**Indoor patrol security robot**

**Who and why**
- A security contractor patrols shopping complexes at night and during opening hours. It wants a robot that drives the rounds, streams video over the site's private 5G network and watches for fire.
- Volume: 60 a year.

**What it must do**
- Show video ahead and to both sides, and heat ahead.
- Carry a 21.5 inch portrait screen (VESA 100 mount) that standing shoppers can read from about 2 m.
- Patrol for 8 hours at an average of 220 W, and recharge within 4 hours.
- Reach at least 1.0 m/s.
- Climb, start and park on 5 degree ramps.
- Ride lifts, crossing sill gaps of 30 mm.

**Limits**
- At most 850 mm wide, 1,050 mm long and 1,350 mm high.
- Turns round in a 1.3 m aisle.
- At most 110 kg.

**Safety and abuse**
- Stops for people and for floor edges even if its computers hang.
- Stops from top speed within 0.5 m on a dry, level floor.
- Does not tip over on a 10 degree tilt.
- A 500 N kick low on the front must not damage any sensor.

**Environment and service**
- Indoors, 10 to 35 °C, among the public.
- The screen or an obstacle scanner can be changed without disturbing the cameras.

**Given interfaces**
- Dock: three sprung pins, one above another, at 137, 167 and 197 mm above the floor (plus, pilot, minus). They charge a 25.6 V battery at 20 A. The robot parks within 25 mm sideways and 6 mm in height.

**The maker**
- A builder of special machines with its own machining, sheet metal, welding, printing and electronics benches. Outside firms do moulding, forming, casting, composites, rubber and coating.

The designer's answer:

**Turning in the aisle**

The 1.3 m aisle settles the wheel layout. With two driven wheels at mid-length, the body yaws about its own middle. A base of 730 x 922 with 52 mm corners then sweeps a circle of about 1,135 mm. If I put the axle 350 mm further back and use one row of castors, the same base sweeps about 1,750 mm. So the drive wheels stand in the middle, 580 apart, with a castor near each corner.

Six contact points on a rigid plate have a known fault. At the foot of a 5 degree ramp the floor lies 15 mm below the line of the castors (350 x 350 / 700 x tan 5°), and fixed drive wheels would hang in the air. I could spring the castors, but then a tall body nods at every stop. I spring the drive wheels instead, with 18 mm of drop and 15 mm of rise.

Each spring is compressed 30 mm at 6.6 N/mm, about 200 N. With the unit's own weight I estimate 270 N on each tyre. At the foot of the ramp this falls to about 170 N.

**Torque, grip and brakes**

I estimate 80 kg, but size the drive and the stop for 91 kg in case the build grows. The ramp asks for 91 x 9.81 x sin 5° = 78 N, an acceleration of 0.5 m/s² for 46 N, and rolling for perhaps 18 N. That is about 142 N, or 7 N m a wheel.

A 0.64 N m motor through a 25:1 planetary gearbox at 90% gives 14 N m. On a 200 mm wheel, 115 rpm is 1.2 m/s. A 50:1 gearbox would double the torque, but stop at about 0.6 m/s.

A spring-applied 0.5 N m brake on each motor gives 12.5 N m at the wheel, so 250 N for the pair. That holds the robot on the ramp threefold. Top speed is to be held to 1.0 m/s. From 1.05 m/s, 5% over it, with 80 ms of delay, the stop takes 84 + 201 = 285 mm. It needs a friction coefficient of 0.46. At 80 kg, with the centre of mass 400 mm up, the rear castors would lift a little and it would need about 0.53, so grip and nod have to be measured.

The gearbox sits in a milled aluminium bracket that slides on two hardened 16 mm shafts. Four flanged ball bushes guide it, with their centres 80 mm apart in height. At the 40 N m peak the tyre pushes with 400 N at the floor, which puts 400 x 227.5 / 80 / 2 = 570 N fore and aft on each lower bush. The wheel's middle stands 53 mm outside the shafts, which adds about 170 N sideways: about 595 N in all, against a rating of 774 N. The bores that seat the shafts in the base plate and the top bracket set the wheel's toe, so each plate has them bored in one set-up. The gearbox's output bearings carry the wheel, whose centre stands 45 mm beyond the flange. I still need the supplier's radial rating for that overhang.

**Seeing people without sticking out**

Scanners on the corners would see well, but they would add width and take the knocks. I put two 270 degree safety scanners inside a slot between the base and the upper body, one at each end, scanning 388 mm above the floor. The base's top is 355 high at the ends, to keep the view open. It rises to 392 toward the middle, and that hides a wedge on each flank. Two ultrasonic sensors in each side vent cover the wedge, but they act through the computer.

Four optical sensors look straight down beyond the castors. They see an edge 108 mm before the castors reach it, or 48 mm until the castors have swung round. That is enough at 0.2 m/s, which needs 25 mm, but not at 1.0 m/s. Two more sensors therefore look forward and down through the base window, at the floor 490 mm ahead of the castors.

The stop button, scanners and floor sensors feed a safety relay. It drops the motor contactor, the drive torque and the brake supply together, while the computers stay on.

The two forward floor sensors and a depth camera stand close behind an acrylic pane. The pane alone should not take a 500 N kick, so a 4 mm bent aluminium backing stands 1 mm behind it, bolted to the base plate. At the lower edge of its sight opening the kick gives about 43 N m. Two 72 mm bars carry it at about 112 MPa, against a yield near 193.

**A stiff frame and loose skins**

Structural shells would save the frame, but then the front shell could not come off without disturbing the cameras. I use plates and 30 mm slotted aluminium profile: a 6 mm base plate, a middle deck on four posts, four uprights and an 8 mm top plate. At 60 a year, laser-cut plate and sawn profile need jigs but no dies. Bent 5052 sheet makes most of the brackets.

The battery lies on the base plate. I estimate the centre of mass below 400 mm. With the castors swung inward, the half track is 220 mm, so it would tip sideways at about 29 degrees.

The shells are vacuum-formed ABS, mostly 4 mm thick. Injection moulds for skins this large make no sense for 120 base halves a year, and hand-laid glass fibre would need filling and rubbing down on every piece. The two halves of the base are the same piece. The front and rear upper shells share a tool. Undercuts would lock these tools, so the window frames, vent rims and sensor cups are printed in PA12 and bonded on.

The front leans 24 degrees. The screen's middle is about 750 mm up, so a line square to it meets an eye at 1.6 m about 1.9 m away. A bent cradle with the VESA 100 pattern carries the screen on the uprights.

**Energy and leads**

8 hours at 220 W take 1,760 Wh. I buy a 25.6 V, 80 Ah lithium iron phosphate battery of 2,048 Wh. With the electronics asleep, 20 A put back 1,760 Wh in about 3.7 hours. Copper contacts, 70 x 20, on a bracket at the rear accept the dock's parking error.

Motors, gearboxes, castors, bushes, sensors, computers, screen and switchgear are also bought. Power and data rise through two windows in the middle deck. The motor leads hang in slack loops, since those units move. Two fans in the side guards draw air in, and slots in the rear door let it out.

**Putting it together, and taking it apart**

Castors and electrical units go on the base plate first, then the posts and middle deck. The drive units are built on the bench, slid in from the sides and dropped into their seats. The upper frame, rear shell, cameras and head follow.

What needs service goes on last. With the side panels and their blocks off, the front shell slides forward from under the deck and bares the screen. With a base shell off and two screws out, a scanner drops 18 mm on its carrier and comes out at the end. With both base shells off, one screw frees a wheel. The battery leaves to the rear once the base shell, its clamp and the dock bracket are out of the way.

**Check against the brief**

The bumper, low scanner and forward sensors for dark or glossy floors below aren't in the model yet. Nor are the run-up before a sill, the sleep in the dock and the lower speeds: the model still has 1.2 m/s at the top, and 0.3 for creeping and turning. All hold up its release.

- Size: met, about 761 x 922 x 1,189 mm over the vent rims and the top scanner; 830 x 1,022 mm with a 50 mm bumper, against 850 x 1,050 x 1,350.
- Aisle: met without the bumper, about 1,135 mm. With it the circle is 1,235 mm, which leaves 32 mm a side; whether it turns there without touching a wall or being stopped by its scanners is to be tested.
- Mass: 80 kg estimated, 91 kg in the heavy case, against 110; met on paper, to be weighed.
- Speed: met, 1.0 m/s, to which the motors' 1.2 is to be limited; missed on floors where it must creep.
- Run time and power: met by budget when new, to be measured. The battery has 14% in hand, so ageing will eat into the 8 hours; once it holds less than 1,760 Wh it must be replaced.
- Recharge: not shown yet. With the electronics asleep in the dock I estimate 3.7 of the 4 hours; whether the other 0.3 is enough for the taper has to be worked out with the battery's supplier, and measured. Awake they would take about 190 of the charger's 512 W, and it would last about 5.5 hours. So the navigation computer sleeps in the dock until its clock wakes it. The power board tells this by the computer's current, and then feeds only that computer and the 24 V converter; the modem is off too. With the brakes and the coils of contactor and brake relay dropped, the 24 V side takes 24 x 1.9 - 14 - 5 = 27 W. With losses and the sleeping computer that is about 35 W: 1,760 / (512 - 35) = 3.7 hours.
- Ramps: torque and brakes meet it; grip is to be tested. At a sharp crest the drive wheels carry about 740 of 785 N and run out of travel, so the robot may rock. It must creep at ramp ends, and a softer spring with more rise has to be worked out.
- Lift sills: to be tested. A 75 mm castor sinks about 3 mm into a 30 mm gap. At 0.1 m/s a floor sensor may lose the floor for 0.35 s, which is 35 mm. At a real edge the robot then stands after about 48 mm, which leaves nothing in hand until the castors have swung round. So the safety relay first demands a run-up that leaves the castors trailing, with 108 - 48 = 60 mm in hand; its length is to be tested.
- Stop: met by calculation, 285 mm on a dry level floor. A ramp lengthens it, and a slippery floor does too. From the motors' 1.2 m/s it would be about 520 mm down a 5 degree ramp, but edges are seen at 490 mm. So top speed is to be held to 1.0 m/s: 84 + 292 = 376 mm down the ramp.
- Stopping without computers: met on a level floor for the scanners' fields, 600 mm ahead against a stop of 285, and, outside lifts, for floor edges, with 23 mm in hand until the castors have swung round. At 0.3 m/s it would be only 5 mm, so the robot creeps at 0.2 m/s, which needs 17 + 8 = 25 mm, and turns at 0.09 m/s at the wheels, since the bumper's corners move 617 / 290 = 2.1 times as fast. Missed in the flank wedges, where only the ultrasonic sensors look, for anyone lying below the 388 mm scan plane, and for up to 0.5 m into a dock or lift, where the fields are muted at 0.1 m/s. There is no bumper: the base must get a pressure-sensitive one all round, below the windows, on the safety relay and never muted, that after switching still gives more than the 17 + 12 = 29 mm of a creeping stop down the ramp. Whether 50 mm of depth is enough for that is to be checked. For people lying ahead at top speed, a third safety scanner must look out near the floor; its place has to be worked out. On dark or glossy floors the robot has to creep, until forward sensors are found that see them.
- Tilt: met on the estimated centre of mass, 29 degrees against 10.
- Kick: met by calculation at the window; on the shell beside it, into the scanning slot, and on the bumper and the low scanner, to be tested.
- Video and heat: met, with a visible and thermal camera ahead and a camera on each side. There is none behind. The pictures leave by a 5G modem; the site's band has to be asked of the buyer, and coverage and the spotting of a fire are to be tested.
- Screen and its mount: met, with the VESA 100 cradle and a square view from 1.9 m, against about 2.
- Dock: met without the bumper; the contacts stand at the three pin heights, and reach 35 mm sideways and 10 mm up and down for errors of 25 and 6. With it they lie about 60 mm behind its face, and whether the pins reach them before the dock touches the bumper is to be tested; if not, the contacts must stand further out.
- Service: met for the screen and both scanners.
- 35 °C: to be tested.

design.py (build123d, millimetres) builds the pieces and their assembly, and ends with product, the parts list, where each made piece names the folder of its shop programs. Part 1 of 5:

FILE: design.py
"""Indoor patrol robot: two sprung drive wheels, four castors, an aluminium frame and vacuum-formed shells.

The front is -y and the robot's left is +x. The origin is on the floor under the middle of the axle.
"""
import functools
import itertools
import math
from collections import namedtuple

from build123d import *


LOW = (Align.CENTER, Align.CENTER, Align.MIN)
HIGH = (Align.CENTER, Align.CENTER, Align.MAX)
SIDES = (1, -1)
TURNS = (Rot(0, 0, 0), Rot(0, 0, 180))  # left and right, or front and rear
CLEAR = {3: 3.4, 4: 4.5, 5: 5.5, 6: 6.6, 8: 9}  # clearance holes, by thread
PITCH = {3: 0.5, 4: 0.7, 5: 0.8, 6: 1, 8: 1.25}
BOND = 0.1  # bond line
CUTTER_R = 6  # inside corners of routed openings


def sin(degrees):
    return math.sin(math.radians(degrees))


def cos(degrees):
    return math.cos(math.radians(degrees))


def tan(degrees):
    return math.tan(math.radians(degrees))


def grid(dx, dy, x=0, y=0):
    """The corners of a rectangle dx by dy about (x, y)."""
    return [(x + i * dx / 2, y + j * dy / 2) for j in (-1, 1) for i in (-1, 1)]


def ring(d, count, start=0):
    return [(d / 2 * cos(start + k * 360 / count), d / 2 * sin(start + k * 360 / count)) for k in range(count)]


def shifted(spots, x, y):
    return [(u + x, v + y) for u, v in spots]


def both_ends(spots):
    """The spots, and the same turned half round."""
    return [*spots, *((-x, -y) for x, y in spots)]


# ---------------------------------------------------------------- sizes of the skin
# base
SKIRT_Z, LEDGE_Z = 60, 355
CROWN_Z = 392  # 5 under the slot's ceiling for the scatter of forming
BASE_X, BASE_Y = 365, 461  # half width and half length at the skirt
BASE_DRAFT, BASE_WALL, BASE_CORNER, BASE_EDGE = 1.2, 4, 52, 11  # formed in a hollow tool, from which it shrinks away
RAMP_START, RAMP_END, RAMP_R = 386, 205, 80  # the ledge rises toward the middle
SEAM = 0.5  # half the gap between the front and rear shells, and the gap under a side panel
SEAM_SCREW_Y, SEAM_SCREW_Z, SEAM_HOLE = 12, 85, 5.5  # low on each flank, beside the seam
HATCH_X, HATCH_Y = 322, 196  # the frame rises through the base here
NOTCH_W, NOTCH_Y = 70, 415  # for the 2D lidar
WINDOW_W, WINDOW_H, WINDOW_Z = 235, 125, 155
WINDOW_BEVEL, WINDOW_DEEP, WINDOW_LAND, WINDOW_FLANGE = 20, 17, 1.5, 7
WINDOW_SCREWS = grid(WINDOW_W + 36, WINDOW_H - 20)
PANE_T, WINDOW_T = 3, 5
VENT_Z, VENT_TOP = 385, 425  # centre of the half-round side vent, and its top
VENT_R, VENT_CUT_R, LIP_R, LIP_W, LIP_H, FLARE_R = 150, 160, 167, 6, 19, 200
TAB_ANGLE, TAB_W, TAB_H = 25, 36, 20
TAB_R, TAB_FLOOR, TAB_HOLE, TAB_SEAT_D = VENT_R + 1 - TAB_H / 2, 4, 7, 13  # the screw in a tab has 1 of play all round
# upper body
BODY_Z, SHOULDER_Z = 400, 1003
BODY_X, BODY_Y = 347, 412  # half width and half length at the lower rim
FRONT_LEAN, FLANK_LEAN = 24, 10
BODY_WALL, BODY_CORNER, SHOULDER_R = 4, 45, 22
CEILING_T = 3
SCREEN_AT, SCREEN_W, SCREEN_H = 382, 258, 476  # SCREEN_AT: up the front face from its rim
GLASS_W, GLASS_H = 304, 508  # the bezel's opening
BEZEL_FROM, BEZEL_TO, BEZEL_LOW_W, BEZEL_TOP_W, BEZEL_R, BEZEL_T = 73, 660, 396, 366, 92, 3
BEZEL_BEVEL, BEZEL_SLOPE, GLASS_R = 2.5, 30, 4  # depth and angle of the bevel round the opening
BEZEL_SCREWS = [(side * x, at) for x, at in ((108, 85), (181, 178), (176, 408), (171, 638)) for side in SIDES]
POCKET_X, POCKET_AT, POCKET_W, POCKET_H = 235, 124, 68, 77
SONAR_Y, SONAR_Z, SONAR_D, SONAR_THREAD = -326, 519, 40, 30
PANEL_FROM, PANEL_TO, PANEL_LOW_W, PANEL_TOP_W = 28, 510, 354, 160  # side panel, at its foot
PANEL_H, PANEL_WALL, PANEL_DRAFT, PANEL_FOOT_DRAFT, PANEL_TOP_R, PANEL_EDGE = 22, 3.5, 15, 4, 42, 7
PANEL_SCREWS = (155, 352)  # up the flank from its rim
GROOVE_W, GROOVE_DEEP = 1.5, 0.6  # down the middle of a side panel
LAP_HOLE, CROWN_HOLE = 9, 8  # wide holes for M5 in the formed shells, under the panel blocks and the deck
STOP_Y, STOP_AT = -62, 545
STOP_HOLE, STOP_SEAT_D, STOP_PANEL = 16.5, 22, 3  # the stop button takes a wall of 3.5 at most, so its seat is spot-faced
DOOR_W, DOOR_H, DOOR_AT, DOOR_T, DOOR_LAP = 380, 500, 310, 3, 20
DOOR_SCREWS = grid(DOOR_W - 16, DOOR_H - 80)
RELEASE_SPOT, RESET_SPOT = (-60, 605), (60, 605)  # the brake release and the reset, over the door
# shoulders and head
STRAP_Y, STRAP_W, STRAP_BAR, STRAP_T, STRAP_ROOT, STRAP_END, STRAP_GAP = 42, 120, 24, 2.5, 82, 516, 5
POD_X, POD_Z, POD_D, POD_H, POD_DOME, POD_MOUNT_D, POD_CABLE_D = 282, 948, 84, 24, 38, 78, 20
POD_SCREWS = ring(66, 3, 90)
MOUNT_SCREWS, MOUNT_SEAT = [(-30, 0), (30, 0)], 5
DECK_X, DECK_FRONT, DECK_REAR, DECK_R, DECK_T, DECK_NOSE = 180, -143, 104, 157, 11, 9
DECK_SCREWS = [(side * 95, y) for y in (-50, STRAP_Y - 22, STRAP_Y + 22) for side in SIDES]  # under the head
NECK_W, NECK_L, HEAD_CABLE_D = 110, 70, 20
# The front shell's crown slides in between top plate and deck, and forks round the deck's spacer
SPACER_W, SPACER_L, SPACER_R, FORK_PLAY, CROWN_PLAY, CROWN_LEAD, CROWN_LEAD_L = 220, 124, 12, 1, 0.5, 1, 15
HEAD_Z, HEAD_H = SHOULDER_Z + DECK_T, 106
HEAD_R, HEAD_DRAFT, HEAD_CROWN_R, HEAD_WALL, HEAD_GAP = 148, 11, 42, 3, 1.5
FACE_Y, FACE_LEAN, FACE_EDGE = -90, 5, 12
FACE_W, FACE_H, FACE_R, FACE_AT = 124, 68, 10, 47
EYE_X, EYE_UP, EYE_W, EYE_H, LENS_D = 39, 6, 22, 50, 36
MIC_DOWN = 27
CAP_Z, CAP_D, CAP_RIM, CAP_H, CAP_TOP_D, CAP_CROWN_R = HEAD_Z + HEAD_H, 176, 8, 21, 88, 110
CAP_SCREWS, PUCK_SCREWS, CAP_SEAT = ring(116, 3, 90), grid(46, 46), 9
PUCK_D, PUCK_BASE, PUCK_BAND, PUCK_TOP = 82, 7, 30, 11

# The outer faces: origin at the lower rim, x across, y up the slope, z outward.
BASE_FRONT = Plane((0, -BASE_Y, SKIRT_Z), (1, 0, 0), (0, -cos(BASE_DRAFT), sin(BASE_DRAFT)))
BASE_FLANK = Plane((BASE_X, 0, SKIRT_Z), (0, 1, 0), (cos(BASE_DRAFT), 0, sin(BASE_DRAFT)))
FRONT = Plane((0, -BODY_Y, BODY_Z), (1, 0, 0), (0, -cos(FRONT_LEAN), sin(FRONT_LEAN)))
FLANK = Plane((BODY_X, 0, BODY_Z), (0, 1, 0), (cos(FLANK_LEAN), 0, sin(FLANK_LEAN)))
FACE = Plane((0, FACE_Y, 0), (1, 0, 0), (0, -cos(FACE_LEAN), sin(FACE_LEAN)))  # from the head's foot
WINDOW_AT = BASE_FRONT.location * Pos(0, WINDOW_Z - SKIRT_Z)
VENT_AT = BASE_FLANK.location * Pos(0, VENT_Z - SKIRT_Z)
SEAM_SCREW_AT = BASE_FLANK.location * Pos(SEAM_SCREW_Y, SEAM_SCREW_Z - SKIRT_Z)
FACE_MIDDLE = Pos(0, 0, HEAD_Z) * FACE.location * Pos(0, FACE_AT)
POD_AT = Plane((POD_X, 0, POD_Z), (0, 1, 0), (1, 0, 0)).location
STRAP_FACE = FLANK.offset(STRAP_GAP + STRAP_T)
POD_ALONG = (POD_Z - STRAP_FACE.origin.Z) / cos(FLANK_LEAN)  # where the side camera's axis meets the strap
MOUNT_FOOT = STRAP_FACE.location * Pos(0, POD_ALONG)
STOP_SPOT = FLANK.location * Pos(STOP_Y, STOP_AT)

# ---------------------------------------------------------------- sizes of the inside
# A bent sheet: the corners of its middle line on a plane, its thickness and its inner radius.
Fold = namedtuple("Fold", "plane corners t r")
PILOT_D = 2.3  # for 2.9 mm thread-forming screws
# chassis
PLATE_Z, PLATE_T, PLATE_X, PLATE_Y = 100, 6, 352, 448
PLATE_TOP = PLATE_Z + PLATE_T
MID_Z, MID_T = 320, 6
MID_TOP = MID_Z + MID_T
TOP_T = 8
TOP_Z = SHOULDER_Z - BODY_WALL - TOP_T
HEAD_PLATE_Z, HEAD_PLATE_D = CAP_Z - HEAD_WALL - TOP_T, 136
PROFILE, PROFILE_SLOT, PROFILE_LIP, PROFILE_CORE, PROFILE_THREAD = 30, 8, 2.1, 6.8, 20  # 30 x 30 profile, slot 8
UPRIGHT_X, UPRIGHT_Y = 185, 75
POST_SPOTS, UPRIGHT_SPOTS, HEAD_POST_SPOTS = grid(2 * UPRIGHT_X, 330), grid(2 * UPRIGHT_X, 2 * UPRIGHT_Y), [(-28, 10), (28, 10)]
POST_L, UPRIGHT_L, HEAD_POST_L = MID_Z - PLATE_TOP, TOP_Z - MID_TOP, HEAD_PLATE_Z - TOP_Z - TOP_T
BLOCK_IN, BLOCK_W, BLOCK_LOW, BLOCK_HIGH, BLOCK_JAW, BLOCK_PLAY = 24, 25, -26, 40, 8, 1  # the forks that hold a base shell on the plate's edge
BLOCKS_AT = [Pos(side * (BASE_X - BLOCK_IN), -240, PLATE_TOP) * turn for side, turn in zip(SIDES, TURNS)]
BLOCKS_AT += [Pos(side * 215, BLOCK_IN - BASE_Y, PLATE_TOP) * Rot(0, 0, -90) for side in SIDES]
LAP_W, LAP_T, LAP_FROM, LAP_TO, LAP_BOSS_H = 56, 4, 6, 140, 11  # the seam block, up the flank from the skirt
LAP_SCREW_Y, PANEL_BLOCK_T = 28, 6
# castors: top plate 77 x 67, wheel 75 x 25
CASTOR_SPOTS = grid(500, 700)
CASTOR_D, CASTOR_W, CASTOR_H, CASTOR_OFF, CASTOR_HUB, CASTOR_AXLE = 75, 25, 100, 30, 32, 8
CASTOR_PL, CASTOR_PW, CASTOR_PT, CASTOR_HX, CASTOR_HY, CASTOR_HOLE = 77, 67, 2.5, 61.5, 51.5, 8.2
CASTOR_T, CASTOR_RACE, CASTOR_RH = 2.5, 50, 9
CASTOR_BOLTS = [spot for x, y in CASTOR_SPOTS for spot in grid(CASTOR_HY, CASTOR_HX, x, y)]
DROP_SPOTS, DROP_D, DROP_L, DROP_BELOW = grid(560, 856), 18, 50, 18  # a drop sensor looks down beyond each castor
# drive units
TRACK, WHEEL_D, WHEEL_W, HUB_D, HUB_DISH_D, HUB_WEB, HUB_FILLET, TYRE_EDGE = 580, 200, 50, 176, 156, 25, 3, 6
AXLE_Z, HUB_X = WHEEL_D / 2, (TRACK - WHEEL_W) / 2
HUB_HOLES, HUB_HOLE_D, HUB_CAP_D, HUB_CAP_T = ring(100, 6), 25, 40, 5
AXLE_D, KEY_W, KEY_L, KEY_FLOOR, KEY_TOP = 16, 5, 20, 5, 10.3  # DIN 6885 key 5 x 5
RATIO, DROOP, BUMP = 25, 18, 15  # at the foot of a 5 degree ramp the floor lies 15 under the line of the castors
FRAME_60, PILOT_60, BOLTS_60, MOTOR_SHAFT = 60, 50, ring(70, 4, 45), 14  # the 60 mm servo flange
GEARBOX_L, MOTOR_FLANGE, MOTOR_L, BRAKE_D, BRAKE_L, BRAKE_SHAFT, ENCODER_L = 82, 8, 78, 46, 25, 6, 20
SLIDER_X, SLIDER_T, SLIDER_POCKET, SLIDER_W, STEM_W, WAIST_W, SLIDER_CBORE = 217, 40, 28, 184, 72, 88, 5.5  # the wheel bracket
SLIDER_LOW, SLIDER_NECK, SPRING_SEAT, SLIDER_WAIST, SLIDER_TOP = -38, 35, 98, 108, 140  # heights above the axle
GUIDE_X, GUIDE_Y, GUIDE_D, GUIDE_THREAD, GUIDE_CHAMFER = SLIDER_X + SLIDER_T / 2, 68, 16, 18, 0.8
GUIDE_SEAT, GUIDE_FLATS, GUIDE_TAIL = 5, 13, 7  # a shaft's head lies in the top bracket; its tail, with flats for a spanner, stands out under the base plate
GUIDE_SPOTS = [(0, -GUIDE_Y), (0, GUIDE_Y)]
# Flanged ball bush 16, two on each shaft and 80 apart: 40 N m on a sill puts 600 N on each, half its static load.
BUSH_D, BUSH_L, BUSH_FLANGE, BUSH_FT, BUSH_BOLTS, BUSH_SINK = 28, 37, 48, 6, ring(38, 4, 45), 4.1
PAD_D, PAD_T = 32, 10
BRIDGE_Z, BRIDGE_T, BRIDGE_W, BRIDGE_L = AXLE_Z + SLIDER_TOP + BUSH_FT + BUMP + PAD_T, 10, 44, 260  # the top bracket
BRIDGE_FEET, DRIVE_POST_L = [(0, -114), (0, 114)], BRIDGE_Z - PLATE_TOP
GUIDE_Z = PLATE_Z - GUIDE_TAIL
GUIDE_L = BRIDGE_Z + GUIDE_SEAT - GUIDE_Z
SPRING_D, SPRING_WIRE, SPRING_COILS, SPRING_FREE, SPRING_SINK = 32, 3.5, 10, 105, 2  # 6.6 N/mm, 200 N
SPRING_POCKET_D, SPRING_L = SPRING_D + 2, BRIDGE_Z + SPRING_SINK - AXLE_Z - SPRING_SEAT
ROD_L, ROD_IN, ROD_HOLE = 140, 25, 10
AXLE = Plane((0, 0, AXLE_Z), (0, 1, 0), (1, 0, 0))  # z runs outward along the left axle
GEARBOX_X = SLIDER_X + SLIDER_POCKET
MOTOR_X = GEARBOX_X - GEARBOX_L
COLLAR_SCREW_AT = Location((11.5, 5, 17 - GEARBOX_L), (-90, 0, 0))
# battery
BATTERY_Y, BATTERY_L, BATTERY_W, BATTERY_H, TRAY_T, TRAY_W = 165, 320, 170, 185, 2, 244
BATTERY_SOCKET_X, BATTERY_SOCKET_UP = 110, 150  # power on the right, data on the left
HOLD_DOWN_SCREWS = grid(80, 214)
TRAY_SCREWS = grid(240, 214)[:2]  # in front only: the battery slides out to the rear, where the clamp's screws hold the tray
HOLD_DOWN_W, HOLD_DOWN_T, HOLD_DOWN_LIP, FOAM_T, FOAM_SQUEEZED = 110, 4, 30, 3, 2  # a clamp yields at 56 N m; a crash at 3.7 g asks for 40
# units on the base plate and the middle deck: where they stand, and their screws
SOCKET_PITCH, SOCKET_ROWS = 20, 40
DRIVER_SPOT, DRIVER_SIZE, DRIVER_SCREWS = (0, -110), (150, 90, 32), grid(138, 70)
PRECHARGE_SPOT, BRAKE_RESISTOR_SPOT, RESISTOR_L, RESISTOR_SCREWS = (150, -110), (-150, -110), 70, [(-10.7, -19.85), (10.7, 19.85)]
RESISTOR_TAPS = [*shifted(RESISTOR_SCREWS, *PRECHARGE_SPOT), *shifted(RESISTOR_SCREWS, *BRAKE_RESISTOR_SPOT)]
BOARD_SPOT, BOARD_L, BOARD_W, BOARD_T, BOARD_LIFT = (-110, -250), 180, 120, 1.6, 10
BOARD_SCREWS = [*grid(BOARD_L - 10, BOARD_W - 10), (0, 5 - BOARD_W / 2), (0, BOARD_W / 2 - 5)]
BOARD_PLUGS = {"in": -74, "converter": -58, "lidar": -43, "switch": -28, "19V": -13, "12VA": 16, "12VB": 45, "5V": 74}  # along the rear edge
BOARD_PLUG_Y, BOARD_PLUG_H, EYE_PLUG_X = 51, 10, 52
BOARD_PEGS = [(BOARD_PLUGS["in"] + 3.2, BOARD_PLUG_Y + side * 6.2) for side in SIDES]  # of the inlet, a Molex Mega-Fit header
RAIL_SPOT, RAIL_L, RAIL_SCREWS, RAIL_STOP_W = (142.5, -250), 315, [(-147, 0), (147, 0)], 8
Module, TIER_PITCH = namedtuple("Module", "width length height terminals tiers", defaults=[1]), 8
MODULES = {"Speed monitor": Module(22.5, 100, 120, 3), "Brake relay": Module(22.5, 100, 120, 3), "Contactor": Module(45, 80, 90, 3), "Safety relay": Module(45, 100, 120, 6, 2),
           "Converter": Module(52.5, 90, 62, 4), "Buffer supply": Module(72, 90, 70, 3)}  # side by side between two end stops
MODULE_EDGES = list(itertools.accumulate((module.width for module in MODULES.values()), initial=0))
MODULE_X = {name: (left + right - MODULE_EDGES[-1]) / 2 for name, left, right in zip(MODULES, MODULE_EDGES, MODULE_EDGES[1:])}
RAIL_STOP_X = (MODULE_EDGES[-1] + RAIL_STOP_W) / 2
FUSE_SPOT, CHARGE_FUSE_SPOT, CHARGE_RELAY_SPOT = FUSE_ROW = [(-250, y) for y in (210, 250, 290)]  # beside the battery's way out
FUSE_SIZE, CHARGE_RELAY_SIZE, FUSE_SCREWS = (96, 30, 28), (96, 36, 40), [(-42, 0), (42, 0)]
UNIT_TAPS = [*shifted(DRIVER_SCREWS, *DRIVER_SPOT), *(screw for spot in FUSE_ROW for screw in shifted(FUSE_SCREWS, *spot))]
DEPTH_Y, DEPTH_UP, DEPTH_FEET, DEPTH_SCREWS = -398, 59, [(-35, 22), (35, 22)], [(-47.5, 0), (47.5, 0)]
DEPTH_W, DEPTH_FOOT, DEPTH_CORNER = 120, 34, 26
# The window backing stands on the base plate, close behind the front pane. It yields at 74 N m; a kick of 500 N at the pane's top asks for 43.
BACKING_W, BACKING_T, BACKING_GAP, BACKING_TOP, BACKING_LIP, BACKING_HEEL = 370, 4, 1, 78, 20, -400
BACKING_AT = WINDOW_AT * Pos(0, 0, -WINDOW_DEEP - WINDOW_T - BACKING_GAP)
BACKING_FEET, SIGHT_W, SIGHT_H, SIGHT_UP = [(x, -410) for x in (-150, -45, 45, 150)], 226, 82, 16
# Two step sensors look through that pane, down and outward, at the floor 490 before the front castors and 50 outside their track.
STEP_LENS, STEP_DOWN, STEP_OUT = (96, -420, 196), 24, 28
STEP_W, STEP_KNEE, STEP_FOOT, STEP_HOLES = 30, 50, 46, (20, 38)
SCANNER_Y, SCANNER_S, SCANNER_H, SCANNER_SCREWS = -368, 60, 86, [(-20, -20), (20, 20)]  # it scans 62 over its foot, 9 under the slot's ceiling
# Each 2D lidar sits in a carrier, whose pad fits a window in the middle deck from below.
CARRIER_W, CARRIER_L, CARRIER_T, CARRIER_R, CARRIER_PAD, CARRIER_RIM, CARRIER_PLAY = 124, 68, 4, 6, 80, 2, 0.2
CARRIER_SCREWS, TONGUE_W, TONGUE_Y, THROAT_W = [(-52, 0), (52, 0)], 130, 430, SCANNER_S + 4
IMU_SPOT, IMU_SCREWS = (0, 0), [(-24, 0), (24, 0)]
INTERFACE_SPOT, INTERFACE_SIZE, INTERFACE_SCREWS = (0, -135), (150, 80, 30), [(-69, 0), (69, 0)]
RISER_X, RISER_W, RISER_L = 98, 100, 130  # cable windows in the middle deck
# side guards, each with a fan, a loudspeaker and two sonars that cover the wedge between the 2D lidars' fields
GUARD_X, GUARD_T, GUARD_W, GUARD_TOP, ARCH_R, ARCH_Z = 352, 2, 400, 385, WHEEL_D / 2 + 8, 112
GUARD_FEET, GUARD_SCREWS = [(GUARD_X - 16, y) for y in (-182, -126, 126, 182)], [(y, MID_Z + MID_T / 2) for y in (-175, 175)]
FAN_SPOT, FAN_S, FAN_T, FAN_GUARD_T, FAN_BORE, FAN_SCREWS = (-46, 335), 80, 25, 3, 76.4, grid(71.5, 71.5)
SPEAKER_SPOT, SPEAKER_S, SPEAKER_FLANGE, SPEAKER_SCREWS = (46, 335), 66, 3, grid(53, 53)
SIDE_SONARS, SONAR_HOLE, SONAR_L = [(-116, 352), (116, 352)], SONAR_THREAD + 0.6, 28
TAB_SCREWS = [(-side * TAB_R * sin(TAB_ANGLE), VENT_Z - TAB_R * cos(TAB_ANGLE)) for side in SIDES]
GUARD_AT = Plane((GUARD_X, 0, 0), (0, 1, 0), (1, 0, 0)).location
# upper frame
DISPLAY_W, DISPLAY_H, DISPLAY_T, DISPLAY_BACK, VESA = 326, 534, 24, 40, grid(100, 100)  # VESA 100
DISPLAY_AT = FRONT.location * Pos(0, SCREEN_AT, -BODY_WALL - FOAM_SQUEEZED)
CRADLE_AT, CRADLE_T, CRADLE_H, CRADLE_SCREWS = DISPLAY_AT * Pos(0, 0, -DISPLAY_BACK), 3, 160, (640, 740)
WING_T, WING_FROM, WING_TO, WING_SCREWS = 2, 120, 400, (545, 755)  # the flank bracket
WING_AT = FLANK.offset(-BODY_WALL).location
WING_Y = UPRIGHT_Y + PROFILE / 2
RACK_T, RACK_W, RACK_LOW, RACK_HIGH, RACK_WAY = 3, 400, 465, 895, 648  # the electronics plate, and the height of its cable ways
RACK_AT = Plane((0, WING_Y + WING_T, 0), (-1, 0, 0), (0, 1, 0)).location
Unit = namedtuple("Unit", "spot size")
NAVIGATOR = Unit((0, 555), (210, 150, 62))
PLAYER = Unit((-90, 750), (126, 112, 42))
SWITCH = Unit((85, 725), (130, 60, 28))  # each socket in use has 65 of room before it
MODEM = Unit((20, 850), (100, 60, 28))
RACK_UNITS, EAR_W, EAR_T = (NAVIGATOR, PLAYER, SWITCH, MODEM), 12, 3  # each is screwed on by its ears, through the service door
EAR_SCREWS = {unit: grid(unit.size[0] + EAR_W, unit.size[1] - 30) for unit in RACK_UNITS}
RACK_NUTS = [spot for unit in RACK_UNITS for spot in shifted(EAR_SCREWS[unit], *unit.spot)]
ANTENNA_SPOTS = grid(416, 190, 0, 290)
# The charge panel lies on the dock bracket, which stands on the base plate behind the rear window.
CHARGE_AT = Plane((0, 438, WINDOW_Z), (-1, 0, 0), (0, 1, 0)).location
DOCK_AT, DOCK_T, DOCK_W, DOCK_TOP, DOCK_FOOT = CHARGE_AT * Pos(0, 0, -PANE_T), 4, 280, 70, 60
DOCK_FEET, DOCK_SCREWS = [(x, 410) for x in (-128, -45, 45, 128)], [(-52, -3), (52, -3)]
CONTACT_SPOTS = [(0, y) for y in (-18, 12, 42)]  # plus, pilot, minus
CONTACT_L, CONTACT_W, CONTACT_T, CONTACT_SCREWS, CONTACT_THREAD = 70, 20, 12, (-17, 17), 7.5
BOSS_D, BOSS_H = 12, 10  # reaches through panel and bracket, so that the cable's lug is clamped on copper
LUG_HOLE, LUG_B, LUG_T, LUG_L, LUG_TUBE, LUG_INNER, LUG_BARREL = 4.3, 8, 1.6, 18, 4.2, 2.6, 7
ISOLATOR_SPOT, ISOLATOR_D, ISOLATOR_NECK, ISOLATOR_DEEP = (88, -12), 22, DOCK_T + PANE_T + 5, 44
REAR_SONARS = [(-88, 37), (88, 37)]
DOCK_HOLES = {ISOLATOR_D + 0.4: [ISOLATOR_SPOT], SONAR_HOLE: REAR_SONARS}  # through panel and bracket
# key switch for the standard 22 mm panel hole, with its notch; reset button, 19 mm
RELEASE_D, RELEASE_HOLE, RELEASE_NOTCH_W, RELEASE_NOTCH_TO = 22, 22.5, 3.2, 14.4
RELEASE_BEZEL, RELEASE_RIM, RELEASE_FACE, RELEASE_THREAD, RELEASE_DEEP, RELEASE_TURN = 30, 9, 19, 16, 45, 90
RELEASE_SOCKET, RELEASE_KEY = 4, 3
BUTTON_D, BUTTON_HEAD_D, BUTTON_HEAD_H, BUTTON_CAP_D, BUTTON_TRAVEL, BUTTON_THREAD, BUTTON_DEEP, BUTTON_TAB = 19, 22, 2, 14.5, 2.5, 16, 30, 7
# stop button, 16 mm with a 30 mm head
STOP_D, STOP_COLLAR, STOP_COLLAR_H, STOP_HEAD, STOP_HEAD_H, STOP_RISE, STOP_TRAVEL, STOP_THREAD, STOP_DEEP = 16, 20, 5, 30, 14, 27, 4, 9.5, 28
NUT_SEAT = 2
CLINCH = {4: (7.9, 5.4), 5: (8.7, 6.4)}  # body and shank of a clinch nut
# head camera and eye board
BRACKET_T = 2
HEAD_BRACKET_Y, HEAD_BRACKET_W, HEAD_BRACKET_FEET = -48, 150, [(-66, -18), (66, -18)]
CAMERA_SCREWS, CAMERA_BARREL = grid(34, 34), 29.5
EYE_BOARD_W, EYE_BOARD_H, EYE_BOARD_LIFT, EYE_BOARD_SCREWS = 116, 68, 12, grid(106, 58)
CAMERA_IN_BRACKET = Plane.XZ.location * Pos(0, FACE_AT)
HEAD_BRACKET_AT = Pos(0, HEAD_BRACKET_Y, HEAD_Z)


def hat(inside, out, high, t):
    """Middle line of a hat section that stands on v = 0: half its clear width, half its whole width, its clear height."""
    half = [(out, t / 2), (inside + t / 2, t / 2), (inside + t / 2, high + t / 2)]
    return [(-u, v) for u, v in half] + half[::-1]


def channel(half, deep, t):
    """Middle line of a channel whose outside lies on v = 0: half its outer width, and the v of its lips."""
    web = math.copysign(t / 2, deep)
    return [(t / 2 - half, deep), (t / 2 - half, web), (half - t / 2, web), (half - t / 2, deep)]


STRAP_MIDDLE = FLANK.offset(STRAP_GAP + STRAP_T / 2)
STRAP_KNEE = (SHOULDER_Z + STRAP_T / 2 - STRAP_MIDDLE.origin.Z) / cos(FLANK_LEAN)
STRAP_FOLD = Fold(Plane.XZ, [(STRAP_ROOT, SHOULDER_Z + STRAP_T / 2), *((p.X, p.Z) for p in (STRAP_MIDDLE.from_local_coords((0, at)) for at in (STRAP_KNEE, STRAP_END)))], STRAP_T, SHOULDER_R)
TRAY_FOLD = Fold(Plane.XZ, channel(BATTERY_L / 2 + 3 + TRAY_T, 30, TRAY_T), TRAY_T, 2.5)
HOLD_DOWN_H = BATTERY_H + FOAM_SQUEEZED
HOLD_DOWN_FOLD = Fold(Plane.YZ, [*hat(BATTERY_W / 2 + 0.5, TRAY_W / 2, HOLD_DOWN_H, HOLD_DOWN_T)[:3], (HOLD_DOWN_LIP - BATTERY_W / 2, HOLD_DOWN_H + HOLD_DOWN_T / 2)], HOLD_DOWN_T, 5)
GUARD_FOLD = Fold(Plane.ZY, [(-26, PLATE_TOP + GUARD_T / 2), (-GUARD_T / 2, PLATE_TOP + GUARD_T / 2), (-GUARD_T / 2, GUARD_TOP - GUARD_T / 2), (-45, GUARD_TOP - GUARD_T / 2)], GUARD_T, 2.5)
DOCK_FOLD = Fold(Plane.ZY, [(-DOCK_FOOT, PLATE_TOP - WINDOW_Z + DOCK_T / 2), (-DOCK_T / 2, PLATE_TOP - WINDOW_Z + DOCK_T / 2), (-DOCK_T / 2, DOCK_TOP)], DOCK_T, 5)
CRADLE_FOLD = Fold(Plane.XZ, channel(UPRIGHT_X - PROFILE / 2, -220, CRADLE_T), CRADLE_T, 4)
WING_FOLD = Fold(Plane.XZ, channel(WING_Y + WING_T, -180, WING_T), WING_T, 2.5)
DEPTH_FOLD = Fold(Plane.YZ, [(DEPTH_FOOT, BRACKET_T / 2), (BRACKET_T / 2, BRACKET_T / 2), (BRACKET_T / 2, DEPTH_UP + 15)], BRACKET_T, 2.5)
BACKING_FOOT_Z = PLATE_TOP + BACKING_T / 2
BACKING_CORNERS = [(BACKING_AT * Pos(0, up, -back)).position for up, back in (
    (BACKING_FOOT_Z - BACKING_AT.position.Z, BACKING_T / 2), (BACKING_TOP - BACKING_T / 2, BACKING_T / 2), (BACKING_TOP - BACKING_T / 2, BACKING_LIP))]
BACKING_FOLD = Fold(Plane.YZ, [(BACKING_HEEL, BACKING_FOOT_Z), (BACKING_CORNERS[0].Y, BACKING_FOOT_Z), *((p.Y, p.Z) for p in BACKING_CORNERS[1:])], BACKING_T, 5)
# The back of a step bracket's head, seen from the base plate under the lens: z runs back along the beam.
STEP_SEAT = Plane((0, 0, STEP_LENS[2] - PLATE_TOP), (-1, 0, 0), (0, cos(STEP_DOWN), sin(STEP_DOWN))).offset(DROP_BELOW)
STEP_HEAD = [STEP_SEAT.from_local_coords((0, up, -BRACKET_T / 2)) for up in (-STEP_KNEE, STEP_W / 2)]
STEP_FOLD = Fold(Plane.YZ, [(STEP_HEAD[0].Y + STEP_FOOT, BRACKET_T / 2), (STEP_HEAD[0].Y, BRACKET_T / 2), *((p.Y, p.Z) for p in STEP_HEAD)], BRACKET_T, 2.5)
STEP_FEET = [(0, STEP_HEAD[0].Y + back) for back in STEP_HOLES]
STEPS_AT = [Pos(side * STEP_LENS[0], STEP_LENS[1], PLATE_TOP) * Rot(0, 0, side * STEP_OUT) for side in SIDES]
STEP_TAPS = [tuple((at * Pos(*foot)).position)[:2] for at in STEPS_AT for foot in STEP_FEET]
HEAD_BRACKET_FOLD = Fold(Plane.YZ, [(-26, BRACKET_T / 2), (-BRACKET_T / 2, BRACKET_T / 2), (-BRACKET_T / 2, FACE_AT + 38)], BRACKET_T, 2.5)


def section(fold):
    with BuildSketch(fold.plane, mode=Mode.PRIVATE) as bent:
        with BuildLine():
            FilletPolyline(*fold.corners, radius=fold.r + fold.t / 2)
        trace(line_width=fold.t)
    return bent.sketch


def circles(holes):
    """A sketch of {diameter: spots}."""
    with BuildSketch(mode=Mode.PRIVATE) as pattern:
        for d, spots in holes.items():
            with Locations(*spots):
                Circle(d / 2)
    return pattern.sketch


# ---------------------------------------------------------------- base shells
def upright_edges(builder):
    return ShapeList(e for e in builder.edges() if abs((e @ 0).Z - (e @ 1).Z) > 1)


@functools.cache
def base_form(wall=0, below=0):
    """The whole base as a solid, less its wall, and carried on below the skirt."""
    ramp = math.degrees(math.atan2(CROWN_Z - LEDGE_Z, RAMP_START - RAMP_END))
    back = wall * tan(ramp / 2)
    with BuildPart() as form:
        with Locations((0, 0, SKIRT_Z - below)):
            Box(3 * BASE_X, 3 * BASE_Y, VENT_TOP, align=LOW)
        for turn in TURNS:
            for side in (BASE_FRONT, BASE_FLANK):
                split(bisect_by=Plane(turn * side.offset(-wall).location), keep=Keep.BOTTOM)
        fillet(upright_edges(form), BASE_CORNER - wall)
        with BuildSketch(Plane.YZ) as side:
            half = [(BASE_Y + 10, 0), (BASE_Y + 10, LEDGE_Z - wall), (RAMP_START - back, LEDGE_Z - wall), (RAMP_END - back, CROWN_Z - wall)]
            Polygon(*half, *((-y, z) for y, z in reversed(half)), align=None)
            fillet([v for v in side.vertices() if RAMP_END < abs(v.X) < BASE_Y], RAMP_R + wall)
            fillet(side.vertices().group_by(Axis.Y)[-1], RAMP_R - wall)
        extrude(amount=BASE_X + 10, both=True, mode=Mode.INTERSECT)
        tops = [f for f in form.faces() if f.normal_at().Z > 0.9]
        rim = [e for f in tops for e in f.edges() if sum(e in g.edges() for g in tops) == 1]
        fillet(rim, BASE_EDGE - wall)
    return form.part


def hatch_outline():
    """What is routed out of a base shell's top: half the hatch, and the lidar's notch."""
    with BuildSketch() as hatch:
        RectangleRounded(2 * HATCH_X, 2 * HATCH_Y, 20)
        RectangleRounded(NOTCH_W, 2 * NOTCH_Y, 3)
    return hatch.sketch


def window_opening():
    with BuildSketch() as opening:
        with Locations((0, WINDOW_Z)):
            edge = 2 * (WINDOW_BEVEL + WINDOW_LAND + 0.4)
            RectangleRounded(WINDOW_W + edge, WINDOW_H + edge, 3)
    return opening.sketch


def vent_opening():
    with BuildSketch() as opening:
        Circle(VENT_CUT_R)
        Rectangle(2 * VENT_CUT_R, VENT_CUT_R, align=(Align.CENTER, Align.MIN))
    return opening.sketch


def make_base_shell():
    """Front half of the base; the rear half is the same piece."""
    with BuildPart() as shell:
        add(base_form())
        add(base_form(BASE_WALL, 10), mode=Mode.SUBTRACT)
        split(bisect_by=Plane.XZ.offset(SEAM))
        extrude(Plane.XY.offset(LEDGE_Z - 10) * hatch_outline(), 60, mode=Mode.SUBTRACT)
        extrude(Plane.XZ.offset(BASE_Y) * window_opening(), 15, both=True, mode=Mode.SUBTRACT)
        extrude(Plane.YZ * Pos(0, VENT_Z) * vent_opening(), BASE_X + 5, both=True, mode=Mode.SUBTRACT)
        with Locations(TURNS[1] * SEAM_SCREW_AT):
            Cylinder(SEAM_HOLE / 2, 3 * BASE_WALL, mode=Mode.SUBTRACT)
    return shell.part


def make_window_frame():
    """Bevelled recess of the base window, bonded behind the shell. z = 0 is the shell's outer face."""
    # A recess in an upright wall would lock the forming tool, so it is a piece of its own
    outer_w, outer_h = WINDOW_W + 2 * WINDOW_BEVEL, WINDOW_H + 2 * WINDOW_BEVEL
    with BuildPart() as frame:
        with BuildSketch():
            RectangleRounded(outer_w + 2 * WINDOW_LAND, outer_h + 2 * WINDOW_LAND, 2.6)
        extrude(amount=-BASE_WALL - BOND)
        with BuildSketch(Plane.XY.offset(-BASE_WALL - BOND)) as flange:
            RectangleRounded(outer_w + 2 * (WINDOW_LAND + WINDOW_FLANGE), outer_h + 2 * (WINDOW_LAND + WINDOW_FLANGE), 5)
        extrude(amount=-3)
        with BuildSketch(Plane.XY.offset(-BASE_WALL - BOND - 3)):
            Rectangle(outer_w - 4, outer_h - 4)
        with BuildSketch(Plane.XY.offset(-WINDOW_DEEP)):
            Rectangle(WINDOW_W + 14, WINDOW_H + 14)
        loft(ruled=True)
        with Locations(*[(x, y, -WINDOW_DEEP) for x, y in WINDOW_SCREWS]):
            Cylinder(4.5, WINDOW_DEEP - BASE_WALL - 2, align=LOW)  # screw bosses
            Cylinder(PILOT_D / 2, 9, align=LOW, mode=Mode.SUBTRACT)
        with BuildSketch():
            Rectangle(outer_w, outer_h)
        with BuildSketch(Plane.XY.offset(-WINDOW_DEEP)):
            Rectangle(WINDOW_W, WINDOW_H)
        loft(ruled=True, mode=Mode.SUBTRACT)
    return frame.part


def make_base_window():
    with BuildPart() as pane:
        with BuildSketch():
            RectangleRounded(WINDOW_W + 50, WINDOW_H + 14, 4)
            with Locations(*WINDOW_SCREWS):
                Circle(CLEAR[3] / 2, mode=Mode.SUBTRACT)
        extrude(amount=-WINDOW_T)
    return pane.part


@functools.cache
def make_vent_rim_a():
    """Half the flared rim of a side vent, bonded to the base's flank. The origin is the vent's centre on that flank."""
    # A forming tool could not leave the lip, so the rim is a piece of its own
    rise = VENT_TOP - VENT_Z
    local = VENT_AT.inverse()
    with BuildPart() as rim:
        with BuildSketch(Plane.XZ) as section:
            with BuildLine():
                Polyline((-FLARE_R, 1.4), (-FLARE_R, BOND), (-VENT_R, BOND), (-VENT_R, 4), (-LIP_R, LIP_H), (-LIP_R - LIP_W, LIP_H))
                RadiusArc((-LIP_R - LIP_W, LIP_H), (-FLARE_R, 1.4), 70)
            make_face()
            fillet(section.vertices().group_by(Axis.Y)[-1], 4)
            Polygon((-LIP_R - 16, BOND), (-LIP_R + 9, BOND), (-LIP_R - 2, LIP_H - 6), align=None, mode=Mode.SUBTRACT)  # hollow behind
        revolve(section.sketch, Axis.Z, 90)
        extrude(section.sketch, CROWN_Z - VENT_Z, dir=(0, 1, 0))
        with BuildSketch(Plane.XZ.offset(VENT_Z - CROWN_Z - BOND)) as post:  # the post that closes the slot
            Polygon((-LIP_R - LIP_W, -20), (-VENT_R, -20), (-VENT_R, 4), (-LIP_R, LIP_H), (-LIP_R - LIP_W, LIP_H), align=None)
        extrude(post.sketch, VENT_TOP - CROWN_Z - BOND, dir=(0, 1, 0))
        with BuildSketch(Plane.XZ.offset(VENT_Z - CROWN_Z + 2)) as neck:
            Polygon((-LIP_R - LIP_W, BOND), (-VENT_R, BOND), (-VENT_R, 4), (-LIP_R, LIP_H - 3), (-LIP_R - LIP_W, LIP_H - 3), align=None)
        extrude(neck.sketch, 4, dir=(0, 1, 0))
        with Locations(Rot(0, 0, -TAB_ANGLE) * Pos(0, -TAB_R, BOND)):
            Box(TAB_W, TAB_H + 2, 3, align=LOW)
        on_guard = local * GUARD_AT * Pos(*TAB_SCREWS[0])
        with Locations(on_guard):  # the tab's foot is screwed to the side guard
            Cylinder(TAB_H / 2, 10, align=LOW)
        with Locations(on_guard * Pos(0, 0, TAB_H)):
            CounterBoreHole(TAB_HOLE / 2, TAB_SEAT_D / 2, TAB_H - TAB_FLOOR, TAB_H)
        split(bisect_by=Plane(local * FLANK.offset(PANEL_H).location), keep=Keep.BOTTOM)  # flush with the side panel
        with Locations(local * FLANK.offset(1.5).location * Pos(0, -10)):
            Box(2 * FLARE_R, 2 * rise, 30, align=(Align.CENTER, Align.MIN, Align.MAX), mode=Mode.SUBTRACT)
        split(bisect_by=Plane.YZ.offset(-SEAM), keep=Keep.BOTTOM)
        with Locations(Location((-LIP_R - LIP_W, rise - 20, -2), (0, 90, 0))):
            Cylinder(2.5, 10, mode=Mode.SUBTRACT)
    return rim.part


def make_vent_rim_b():
    with BuildPart() as rim:
        add(mirror(make_vent_rim_a(), Plane.YZ, mode=Mode.PRIVATE))
    return rim.part


# ---------------------------------------------------------------- upper shells
@functools.cache
def body_form(wall=0, below=0):
    """The whole upper body as a solid, less its wall, and carried on below the rim."""
    with BuildPart() as form:
        with Locations((0, 0, BODY_Z - below)):
            Box(3 * BODY_X, 3 * BODY_Y, SHOULDER_Z - wall - BODY_Z + below, align=LOW)
        for turn in TURNS:
            for side in (FRONT, FLANK):
                split(bisect_by=Plane(turn * side.offset(-wall).location), keep=Keep.BOTTOM)
        fillet(upright_edges(form), BODY_CORNER - wall)
        fillet(form.faces().sort_by(Axis.Z)[-1].edges(), SHOULDER_R - wall)
    return form.part


def neck_outline():
    with BuildSketch() as neck:
        RectangleRounded(NECK_W, NECK_L, 12)
    return neck.sketch


def fork_outline(play=FORK_PLAY):
    """Its front half is routed out of the front shell's crown."""
    with BuildSketch() as fork:
        RectangleRounded(SPACER_W + 2 * play, SPACER_L + 2 * play, SPACER_R + play)
    return fork.sketch


def screen_opening():
    """With the two sensor pockets."""
    with BuildSketch() as opening:
        with Locations((0, SCREEN_AT)):
            RectangleRounded(GLASS_W + 6, GLASS_H + 8, CUTTER_R)
        with Locations(*[(side * POCKET_X, POCKET_AT) for side in SIDES]):
            Ellipse(POCKET_W / 2, POCKET_H / 2)
    return opening.sketch


def door_opening():
    """With the holes for the brake release and the reset."""
    with BuildSketch() as opening:
        with Locations((0, DOOR_AT)):
            RectangleRounded(DOOR_W - 2 * DOOR_LAP, DOOR_H - 2 * DOOR_LAP, DOOR_LAP)
        add(circles({RELEASE_HOLE: [RELEASE_SPOT], BUTTON_D + 0.5: [RESET_SPOT]}))
    return opening.sketch


def upper_shell_holes(rear):
    """Drilled holes as (place on the outer face, diameter). Both shells are drawn facing -y."""
    holes = [(Pos(x, -y, SHOULDER_Z), CROWN_HOLE) for x, y in DECK_SCREWS if rear and y > 0]
    for side, turn in zip(SIDES, TURNS):
        flank = turn * FLANK.location
        holes += [(flank * Pos(-side * LAP_SCREW_Y, at), LAP_HOLE) for at in PANEL_SCREWS]
        if rear:
            camera = flank * Pos(-side * STRAP_Y, POD_ALONG)
            holes += [(camera, POD_CABLE_D), *((camera * Pos(*spot), CLEAR[5]) for spot in MOUNT_SCREWS)]
    if rear:
        holes += [(FRONT.location * Pos(x, DOOR_AT + y), CLEAR[4]) for x, y in DOOR_SCREWS]
    else:
        holes += [(FRONT.location * Pos(*spot), CLEAR[4]) for spot in BEZEL_SCREWS]
    return holes


def upper_shell(opening, neck, rear):
    with BuildPart() as shell:
        add(body_form())
        add(body_form(BODY_WALL, 10), mode=Mode.SUBTRACT)
        split(bisect_by=Plane.XZ.offset(SEAM))
        extrude(FRONT * opening, BODY_WALL + 1, both=True, mode=Mode.SUBTRACT)
        extrude(Plane.XY.offset(SHOULDER_Z) * neck, 10, both=True, mode=Mode.SUBTRACT)
        for place, d in upper_shell_holes(rear):
            with Locations(place):
                Cylinder(d / 2, 3 * BODY_WALL, mode=Mode.SUBTRACT)
    return shell.part


def make_front_shell():
    """With the side panels and their blocks off it slides out forward, and bares the display. Deck, head and cameras stay."""
    with BuildPart() as shell:
        add(upper_shell(screen_opening(), fork_outline(), rear=False))
        split(bisect_by=Plane.XY.offset(SHOULDER_Z - CROWN_PLAY), keep=Keep.BOTTOM)
        split(bisect_by=Plane((0, -CROWN_LEAD_L, SHOULDER_Z - CROWN_PLAY), z_dir=(0, CROWN_LEAD, CROWN_LEAD_L)), keep=Keep.BOTTOM)
        with Locations(STOP_SPOT):
            CounterBoreHole(STOP_HOLE / 2, STOP_SEAT_D / 2, BODY_WALL - STOP_PANEL, 2 * BODY_WALL)
    return shell.part


def make_rear_shell():
    """Formed on the front shell's tool."""
    with BuildPart() as shell:
        add(upper_shell(door_opening(), neck_outline(), rear=True))
        with BuildSketch(FRONT):  # the notch that keeps the key switch from turning
            with Locations(RELEASE_SPOT):
                RectangleRounded(RELEASE_NOTCH_W, RELEASE_NOTCH_TO, 1.5, align=(Align.CENTER, Align.MIN))
        extrude(amount=-BODY_WALL, mode=Mode.SUBTRACT)
    return shell.part


def make_slot_ceiling():
    """Closes an upper shell over the scanning slot."""
    with BuildPart() as ceiling:
        with BuildSketch():
            RectangleRounded(2 * BODY_X - 1, 2 * BODY_Y - 1, BODY_CORNER + 2)
            with Locations((0, -HATCH_Y)):
                Rectangle(2 * BODY_X, 2 * BODY_Y, align=(Align.CENTER, Align.MIN), mode=Mode.SUBTRACT)
            with Locations((0, SCANNER_Y)):  # open inward, so that the shell slides off past the 2D lidar's head
                Circle(SCANNER_S / 2, mode=Mode.SUBTRACT)
                Rectangle(SCANNER_S, BODY_Y, align=(Align.CENTER, Align.MIN), mode=Mode.SUBTRACT)
        extrude(amount=-CEILING_T)
    return ceiling.part

def make_bezel():
    with BuildPart() as bezel:
        with BuildSketch() as outline:
            Polygon((-BEZEL_LOW_W / 2, BEZEL_FROM), (BEZEL_LOW_W / 2, BEZEL_FROM), (BEZEL_TOP_W / 2, BEZEL_TO), (-BEZEL_TOP_W / 2, BEZEL_TO), align=None)
            fillet(outline.vertices().group_by(Axis.Y)[0], BEZEL_R)
            fillet(outline.vertices().group_by(Axis.Y)[-1], 3)
            with Locations((0, SCREEN_AT)):
                RectangleRounded(GLASS_W, GLASS_H, GLASS_R, mode=Mode.SUBTRACT)
        extrude(amount=BEZEL_T)
        front = bezel.faces().sort_by(Axis.Z)[-1]
        chamfer(front.inner_wires()[0].edges(), BEZEL_BEVEL / tan(BEZEL_SLOPE), BEZEL_BEVEL, reference=front)
        with Locations(*BEZEL_SCREWS):
            Hole(CLEAR[4] / 2)
    return bezel.part


def make_sensor_cup():
    """The scoop round an ultrasonic sensor, bonded behind the front shell. The origin is the middle of its floor."""
    # Its roof would lock the forming tool, so it is a piece of its own
    mouth = Plane(Pos(0, -SONAR_Y, -SONAR_Z) * FRONT.location * Pos(0, POCKET_AT, -BODY_WALL - BOND))

    def scoop(wall):
        with BuildPart(mode=Mode.PRIVATE) as cone:
            with BuildSketch(mouth):
                Ellipse(POCKET_W / 2 + wall, POCKET_H / 2 + wall)
            with BuildSketch(Plane.XZ.offset(-wall)):
                Circle(SONAR_D / 2 + 1 + wall)
            loft(ruled=True)
        return cone.part

    outside, inside = scoop(3), scoop(0)
    with BuildPart() as cup:
        add(outside)
        with BuildSketch(mouth):
            Ellipse(POCKET_W / 2 + 9, POCKET_H / 2 + 10)
        extrude(amount=-2.5)
        add(inside, mode=Mode.SUBTRACT)
        Cylinder(SONAR_HOLE / 2, 10, rotation=(90, 0, 0), mode=Mode.SUBTRACT)
    return cup.part


@functools.cache
def panel_form(wall=0, below=0):
    """The side panel as a solid on the flank, less its wall."""
    slant = math.degrees(math.atan2((PANEL_LOW_W - PANEL_TOP_W) / 2, PANEL_TO - PANEL_FROM))
    with BuildPart() as form:
        with Locations((0, PANEL_TO / 2, -below)):
            Box(2 * PANEL_LOW_W, 2 * PANEL_TO, PANEL_H - wall + below, align=LOW)
        walls = [((0, PANEL_FROM), -90, PANEL_FOOT_DRAFT), ((0, PANEL_TO), 90, PANEL_DRAFT),
                 ((PANEL_LOW_W / 2, PANEL_FROM), slant, PANEL_DRAFT), ((-PANEL_LOW_W / 2, PANEL_FROM), 180 - slant, PANEL_DRAFT)]
        for foot, facing, lean in walls:
            outward = (cos(facing) * cos(lean), sin(facing) * cos(lean), sin(lean))
            split(bisect_by=Plane(foot, z_dir=outward).offset(-wall), keep=Keep.BOTTOM)
        fillet(upright_edges(form).sort_by(Axis.Y)[2:], PANEL_TOP_R - wall)
        fillet(upright_edges(form).sort_by(Axis.Y)[:2], PANEL_EDGE + 3 - wall)
        fillet(form.faces().sort_by(Axis.Z)[-1].edges(), PANEL_EDGE - wall)
    return form.part


def make_side_panel():
    """Raised panel over the seam of the upper shells."""
    with BuildPart() as panel:
        add(panel_form())
        add(panel_form(PANEL_WALL, 5), mode=Mode.SUBTRACT)
        split(bisect_by=Plane.XY.offset(SEAM))
        with Locations((0, 0, PANEL_H - GROOVE_DEEP)):
            Box(GROOVE_W, PANEL_TO, GROOVE_DEEP, align=(Align.CENTER, Align.MIN, Align.MIN), mode=Mode.SUBTRACT)
        with Locations(*[(0, at, PANEL_H) for at in PANEL_SCREWS]):
            Hole(CLEAR[4] / 2)
    return panel.part


# ---------------------------------------------------------------- deck and head
def deck_outline():
    with BuildSketch() as outline:
        with Locations((0, DECK_FRONT)):
            RectangleRounded(2 * DECK_X, DECK_REAR - DECK_FRONT, 8, align=(Align.CENTER, Align.MIN))
        with BuildSketch(mode=Mode.PRIVATE) as bulge:
            Circle(DECK_R)
            split(bisect_by=Plane.XZ, keep=Keep.BOTTOM)
        add(bulge.sketch)
        fillet([v for v in outline.vertices() if abs(v.Y - DECK_REAR) < 0.01 and abs(v.X) < DECK_R], 30)
    return outline.sketch


def strap_rebates():
    with BuildSketch() as rebates:
        with Locations(*[(side * (STRAP_ROOT - CUTTER_R + DECK_X / 2), STRAP_Y) for side in SIDES]):
            RectangleRounded(DECK_X, STRAP_W + 1, CUTTER_R)
    return rebates.sketch


def make_deck():
    with BuildPart() as deck:
        extrude(deck_outline(), DECK_T)
        with BuildSketch(Plane.YZ):  # the nose slopes down to the bezel
            Polygon((DECK_FRONT, DECK_T - DECK_NOSE), (DECK_FRONT + DECK_NOSE / tan(30), DECK_T), (DECK_FRONT, DECK_T), align=None)
        extrude(amount=DECK_X, both=True, mode=Mode.SUBTRACT)
        extrude(strap_rebates(), STRAP_T, mode=Mode.SUBTRACT)
        extrude(neck_outline(), DECK_T, mode=Mode.SUBTRACT)
        with Locations(*DECK_SCREWS):
            Hole(CLEAR[5] / 2)
        with Locations(*[(x, y + HEAD_BRACKET_Y) for x, y in HEAD_BRACKET_FEET]):
            Hole(PILOT_D / 2)
    return deck.part


@functools.cache
def head_form(wall=0, below=0):
    """The head as a solid, less its wall: a round dome with a flat face."""
    foot = HEAD_R - wall / cos(HEAD_DRAFT)
    top = HEAD_H - wall
    with BuildPart() as form:
        with BuildSketch(Plane.YZ) as section:
            Polygon((0, -below), (foot + below * tan(HEAD_DRAFT), -below), (foot - top * tan(HEAD_DRAFT), top), (0, top), align=None)
            fillet(section.vertices().group_by(Axis.Y)[-1].sort_by(Axis.X)[-1], HEAD_CROWN_R - wall)
        revolve(axis=Axis.Z)
        split(bisect_by=FACE.offset(-wall), keep=Keep.BOTTOM)
        face = form.faces().filter_by(GeomType.PLANE).sort_by(Axis.Y)[0]
        fillet(face.edges().sort_by(Axis.Z)[1:], FACE_EDGE - wall)
    return form.part


def face_opening():
    with BuildSketch() as opening:
        with Locations((0, FACE_AT)):
            RectangleRounded(FACE_W, FACE_H, FACE_R)
    return opening.sketch


def make_head_shell():
    with BuildPart() as shell:
        add(head_form())
        add(head_form(HEAD_WALL, 5), mode=Mode.SUBTRACT)
        split(bisect_by=Plane.XY.offset(HEAD_GAP))
        extrude(Plane.XZ.offset(-FACE_Y) * face_opening(), 15, both=True, mode=Mode.SUBTRACT)
        with Locations((0, 0, HEAD_H)):
            Hole(HEAD_CABLE_D / 2, 2 * HEAD_WALL)
            with Locations(*CAP_SCREWS):
                Hole(CLEAR[4] / 2, 2 * HEAD_WALL)
    return shell.part


def make_face_window():
    with BuildPart() as window:
        with BuildSketch():
            RectangleRounded(FACE_W + 14, FACE_H + 12, FACE_R + 4)
            Circle(LENS_D / 2 + 1, mode=Mode.SUBTRACT)
            with Locations(*[(side * EYE_X, EYE_UP) for side in SIDES]):
                Ellipse(EYE_W / 2 + 0.15, EYE_H / 2 + 0.15, mode=Mode.SUBTRACT)
            with Locations((0, -MIC_DOWN)):
                Circle(1.5, mode=Mode.SUBTRACT)  # the microphone's port
        extrude(amount=-PANE_T)
    return window.part


def make_eye():
    with BuildPart() as eye:
        with BuildSketch():
            Ellipse(EYE_W / 2, EYE_H / 2)
        extrude(amount=-PANE_T)
    return eye.part


def make_cap():
    """Black disc on the head: it clamps the head shell, and carries and cools the 3D lidar."""
    with BuildPart() as cap:
        with BuildSketch(Plane.XZ) as section:
            with BuildLine():
                Polyline((CAP_TOP_D / 2, CAP_H), (HEAD_CABLE_D / 2, CAP_H), (HEAD_CABLE_D / 2, 0), (CAP_D / 2 - 1, 0), (CAP_D / 2, 1), (CAP_D / 2, CAP_RIM))
                RadiusArc((CAP_D / 2, CAP_RIM), (CAP_TOP_D / 2, CAP_H), -CAP_CROWN_R)
            make_face()
        revolve(axis=Axis.Z)
        with Locations(*[(x, y, CAP_H) for x, y in CAP_SCREWS]):
            CounterBoreHole(CLEAR[4] / 2, 4, CAP_H - CAP_SEAT)
        with Locations(Rot(180, 0, 0)):
            with Locations(*PUCK_SCREWS):
                CounterBoreHole(CLEAR[4] / 2, 4, CAP_H - CAP_SEAT)
    return cap.part


def make_camera_strap():
    """Two black bars from under the deck, over the shoulder, to the side camera."""
    with BuildPart() as strap:
        extrude(section(STRAP_FOLD), STRAP_W / 2, both=True)
        fillet(strap.edges().filter_by(Axis(FLANK.origin, FLANK.z_dir)).sort_by(Axis.Z)[:2], 4)
        with BuildSketch(Plane.XY.offset(SHOULDER_Z - 1)):  # the window between the bars, on the shoulder and down the flank
            with Locations((DECK_X, 0)):
                RectangleRounded(STRAP_W, STRAP_W - 2 * STRAP_BAR, 6, align=(Align.MIN, Align.CENTER))
        extrude(amount=2 * STRAP_T, mode=Mode.SUBTRACT)
        with BuildSketch(Plane(MOUNT_FOOT)):
            with Locations((0, POD_MOUNT_D / 2 - 14)):
                RectangleRounded(STRAP_W - 2 * STRAP_BAR, STRAP_W, 8, align=(Align.CENTER, Align.MIN))
        extrude(amount=2 * SHOULDER_R, both=True, mode=Mode.SUBTRACT)
        with Locations(*[(x, y - STRAP_Y, SHOULDER_Z + STRAP_T) for x, y in DECK_SCREWS if x > 0 and y > 0]):
            Hole(CLEAR[5] / 2)
        with Locations(MOUNT_FOOT):
            Hole(POD_CABLE_D / 2, 2 * STRAP_T)
            with Locations(*MOUNT_SCREWS):
                Hole(CLEAR[4] / 2, 2 * STRAP_T)
    return strap.part


def make_deck_spacer():
    """Carries the deck's front on the top plate, clear of the front shell"""
    with BuildPart() as spacer:
        with BuildSketch():
            add(fork_outline(0))
            add(neck_outline(), mode=Mode.SUBTRACT)
            add(circles({CLEAR[5]: DECK_SCREWS[:2]}), mode=Mode.SUBTRACT)
            split(bisect_by=Plane.XZ.offset(STRAP_W / 2 - STRAP_Y + 2))  # it ends before the camera straps
        extrude(amount=-BODY_WALL)
    return spacer.part


def make_strap_spacer():
    """Fills the gap between a camera strap's end and the rear shell"""
    with BuildPart() as spacer:
        with BuildSketch():
            SlotOverall(POD_MOUNT_D + 4, POD_CABLE_D + 18)
            add(circles({POD_CABLE_D + 6: [(0, 0)], CLEAR[5]: MOUNT_SCREWS}), mode=Mode.SUBTRACT)
        extrude(amount=STRAP_GAP)
    return spacer.part


def make_camera_mount():
    """Wedge that sets the side camera's axis level. z = 0 is the camera's seat."""
    foot = POD_AT.inverse() * MOUNT_FOOT
    with BuildPart() as mount:
        with BuildSketch():
            Circle(POD_MOUNT_D / 2)
            Circle(22, mode=Mode.SUBTRACT)
        extrude(amount=-40)
        split(bisect_by=Plane(foot))
        with Locations(*[foot * Pos(x, y, 40) for x, y in MOUNT_SCREWS]):
            CounterBoreHole(CLEAR[4] / 2, 4, 40 - MOUNT_SEAT)
        with Locations(*POD_SCREWS):
            Hole(PILOT_D / 2, 12)
    return mount.part
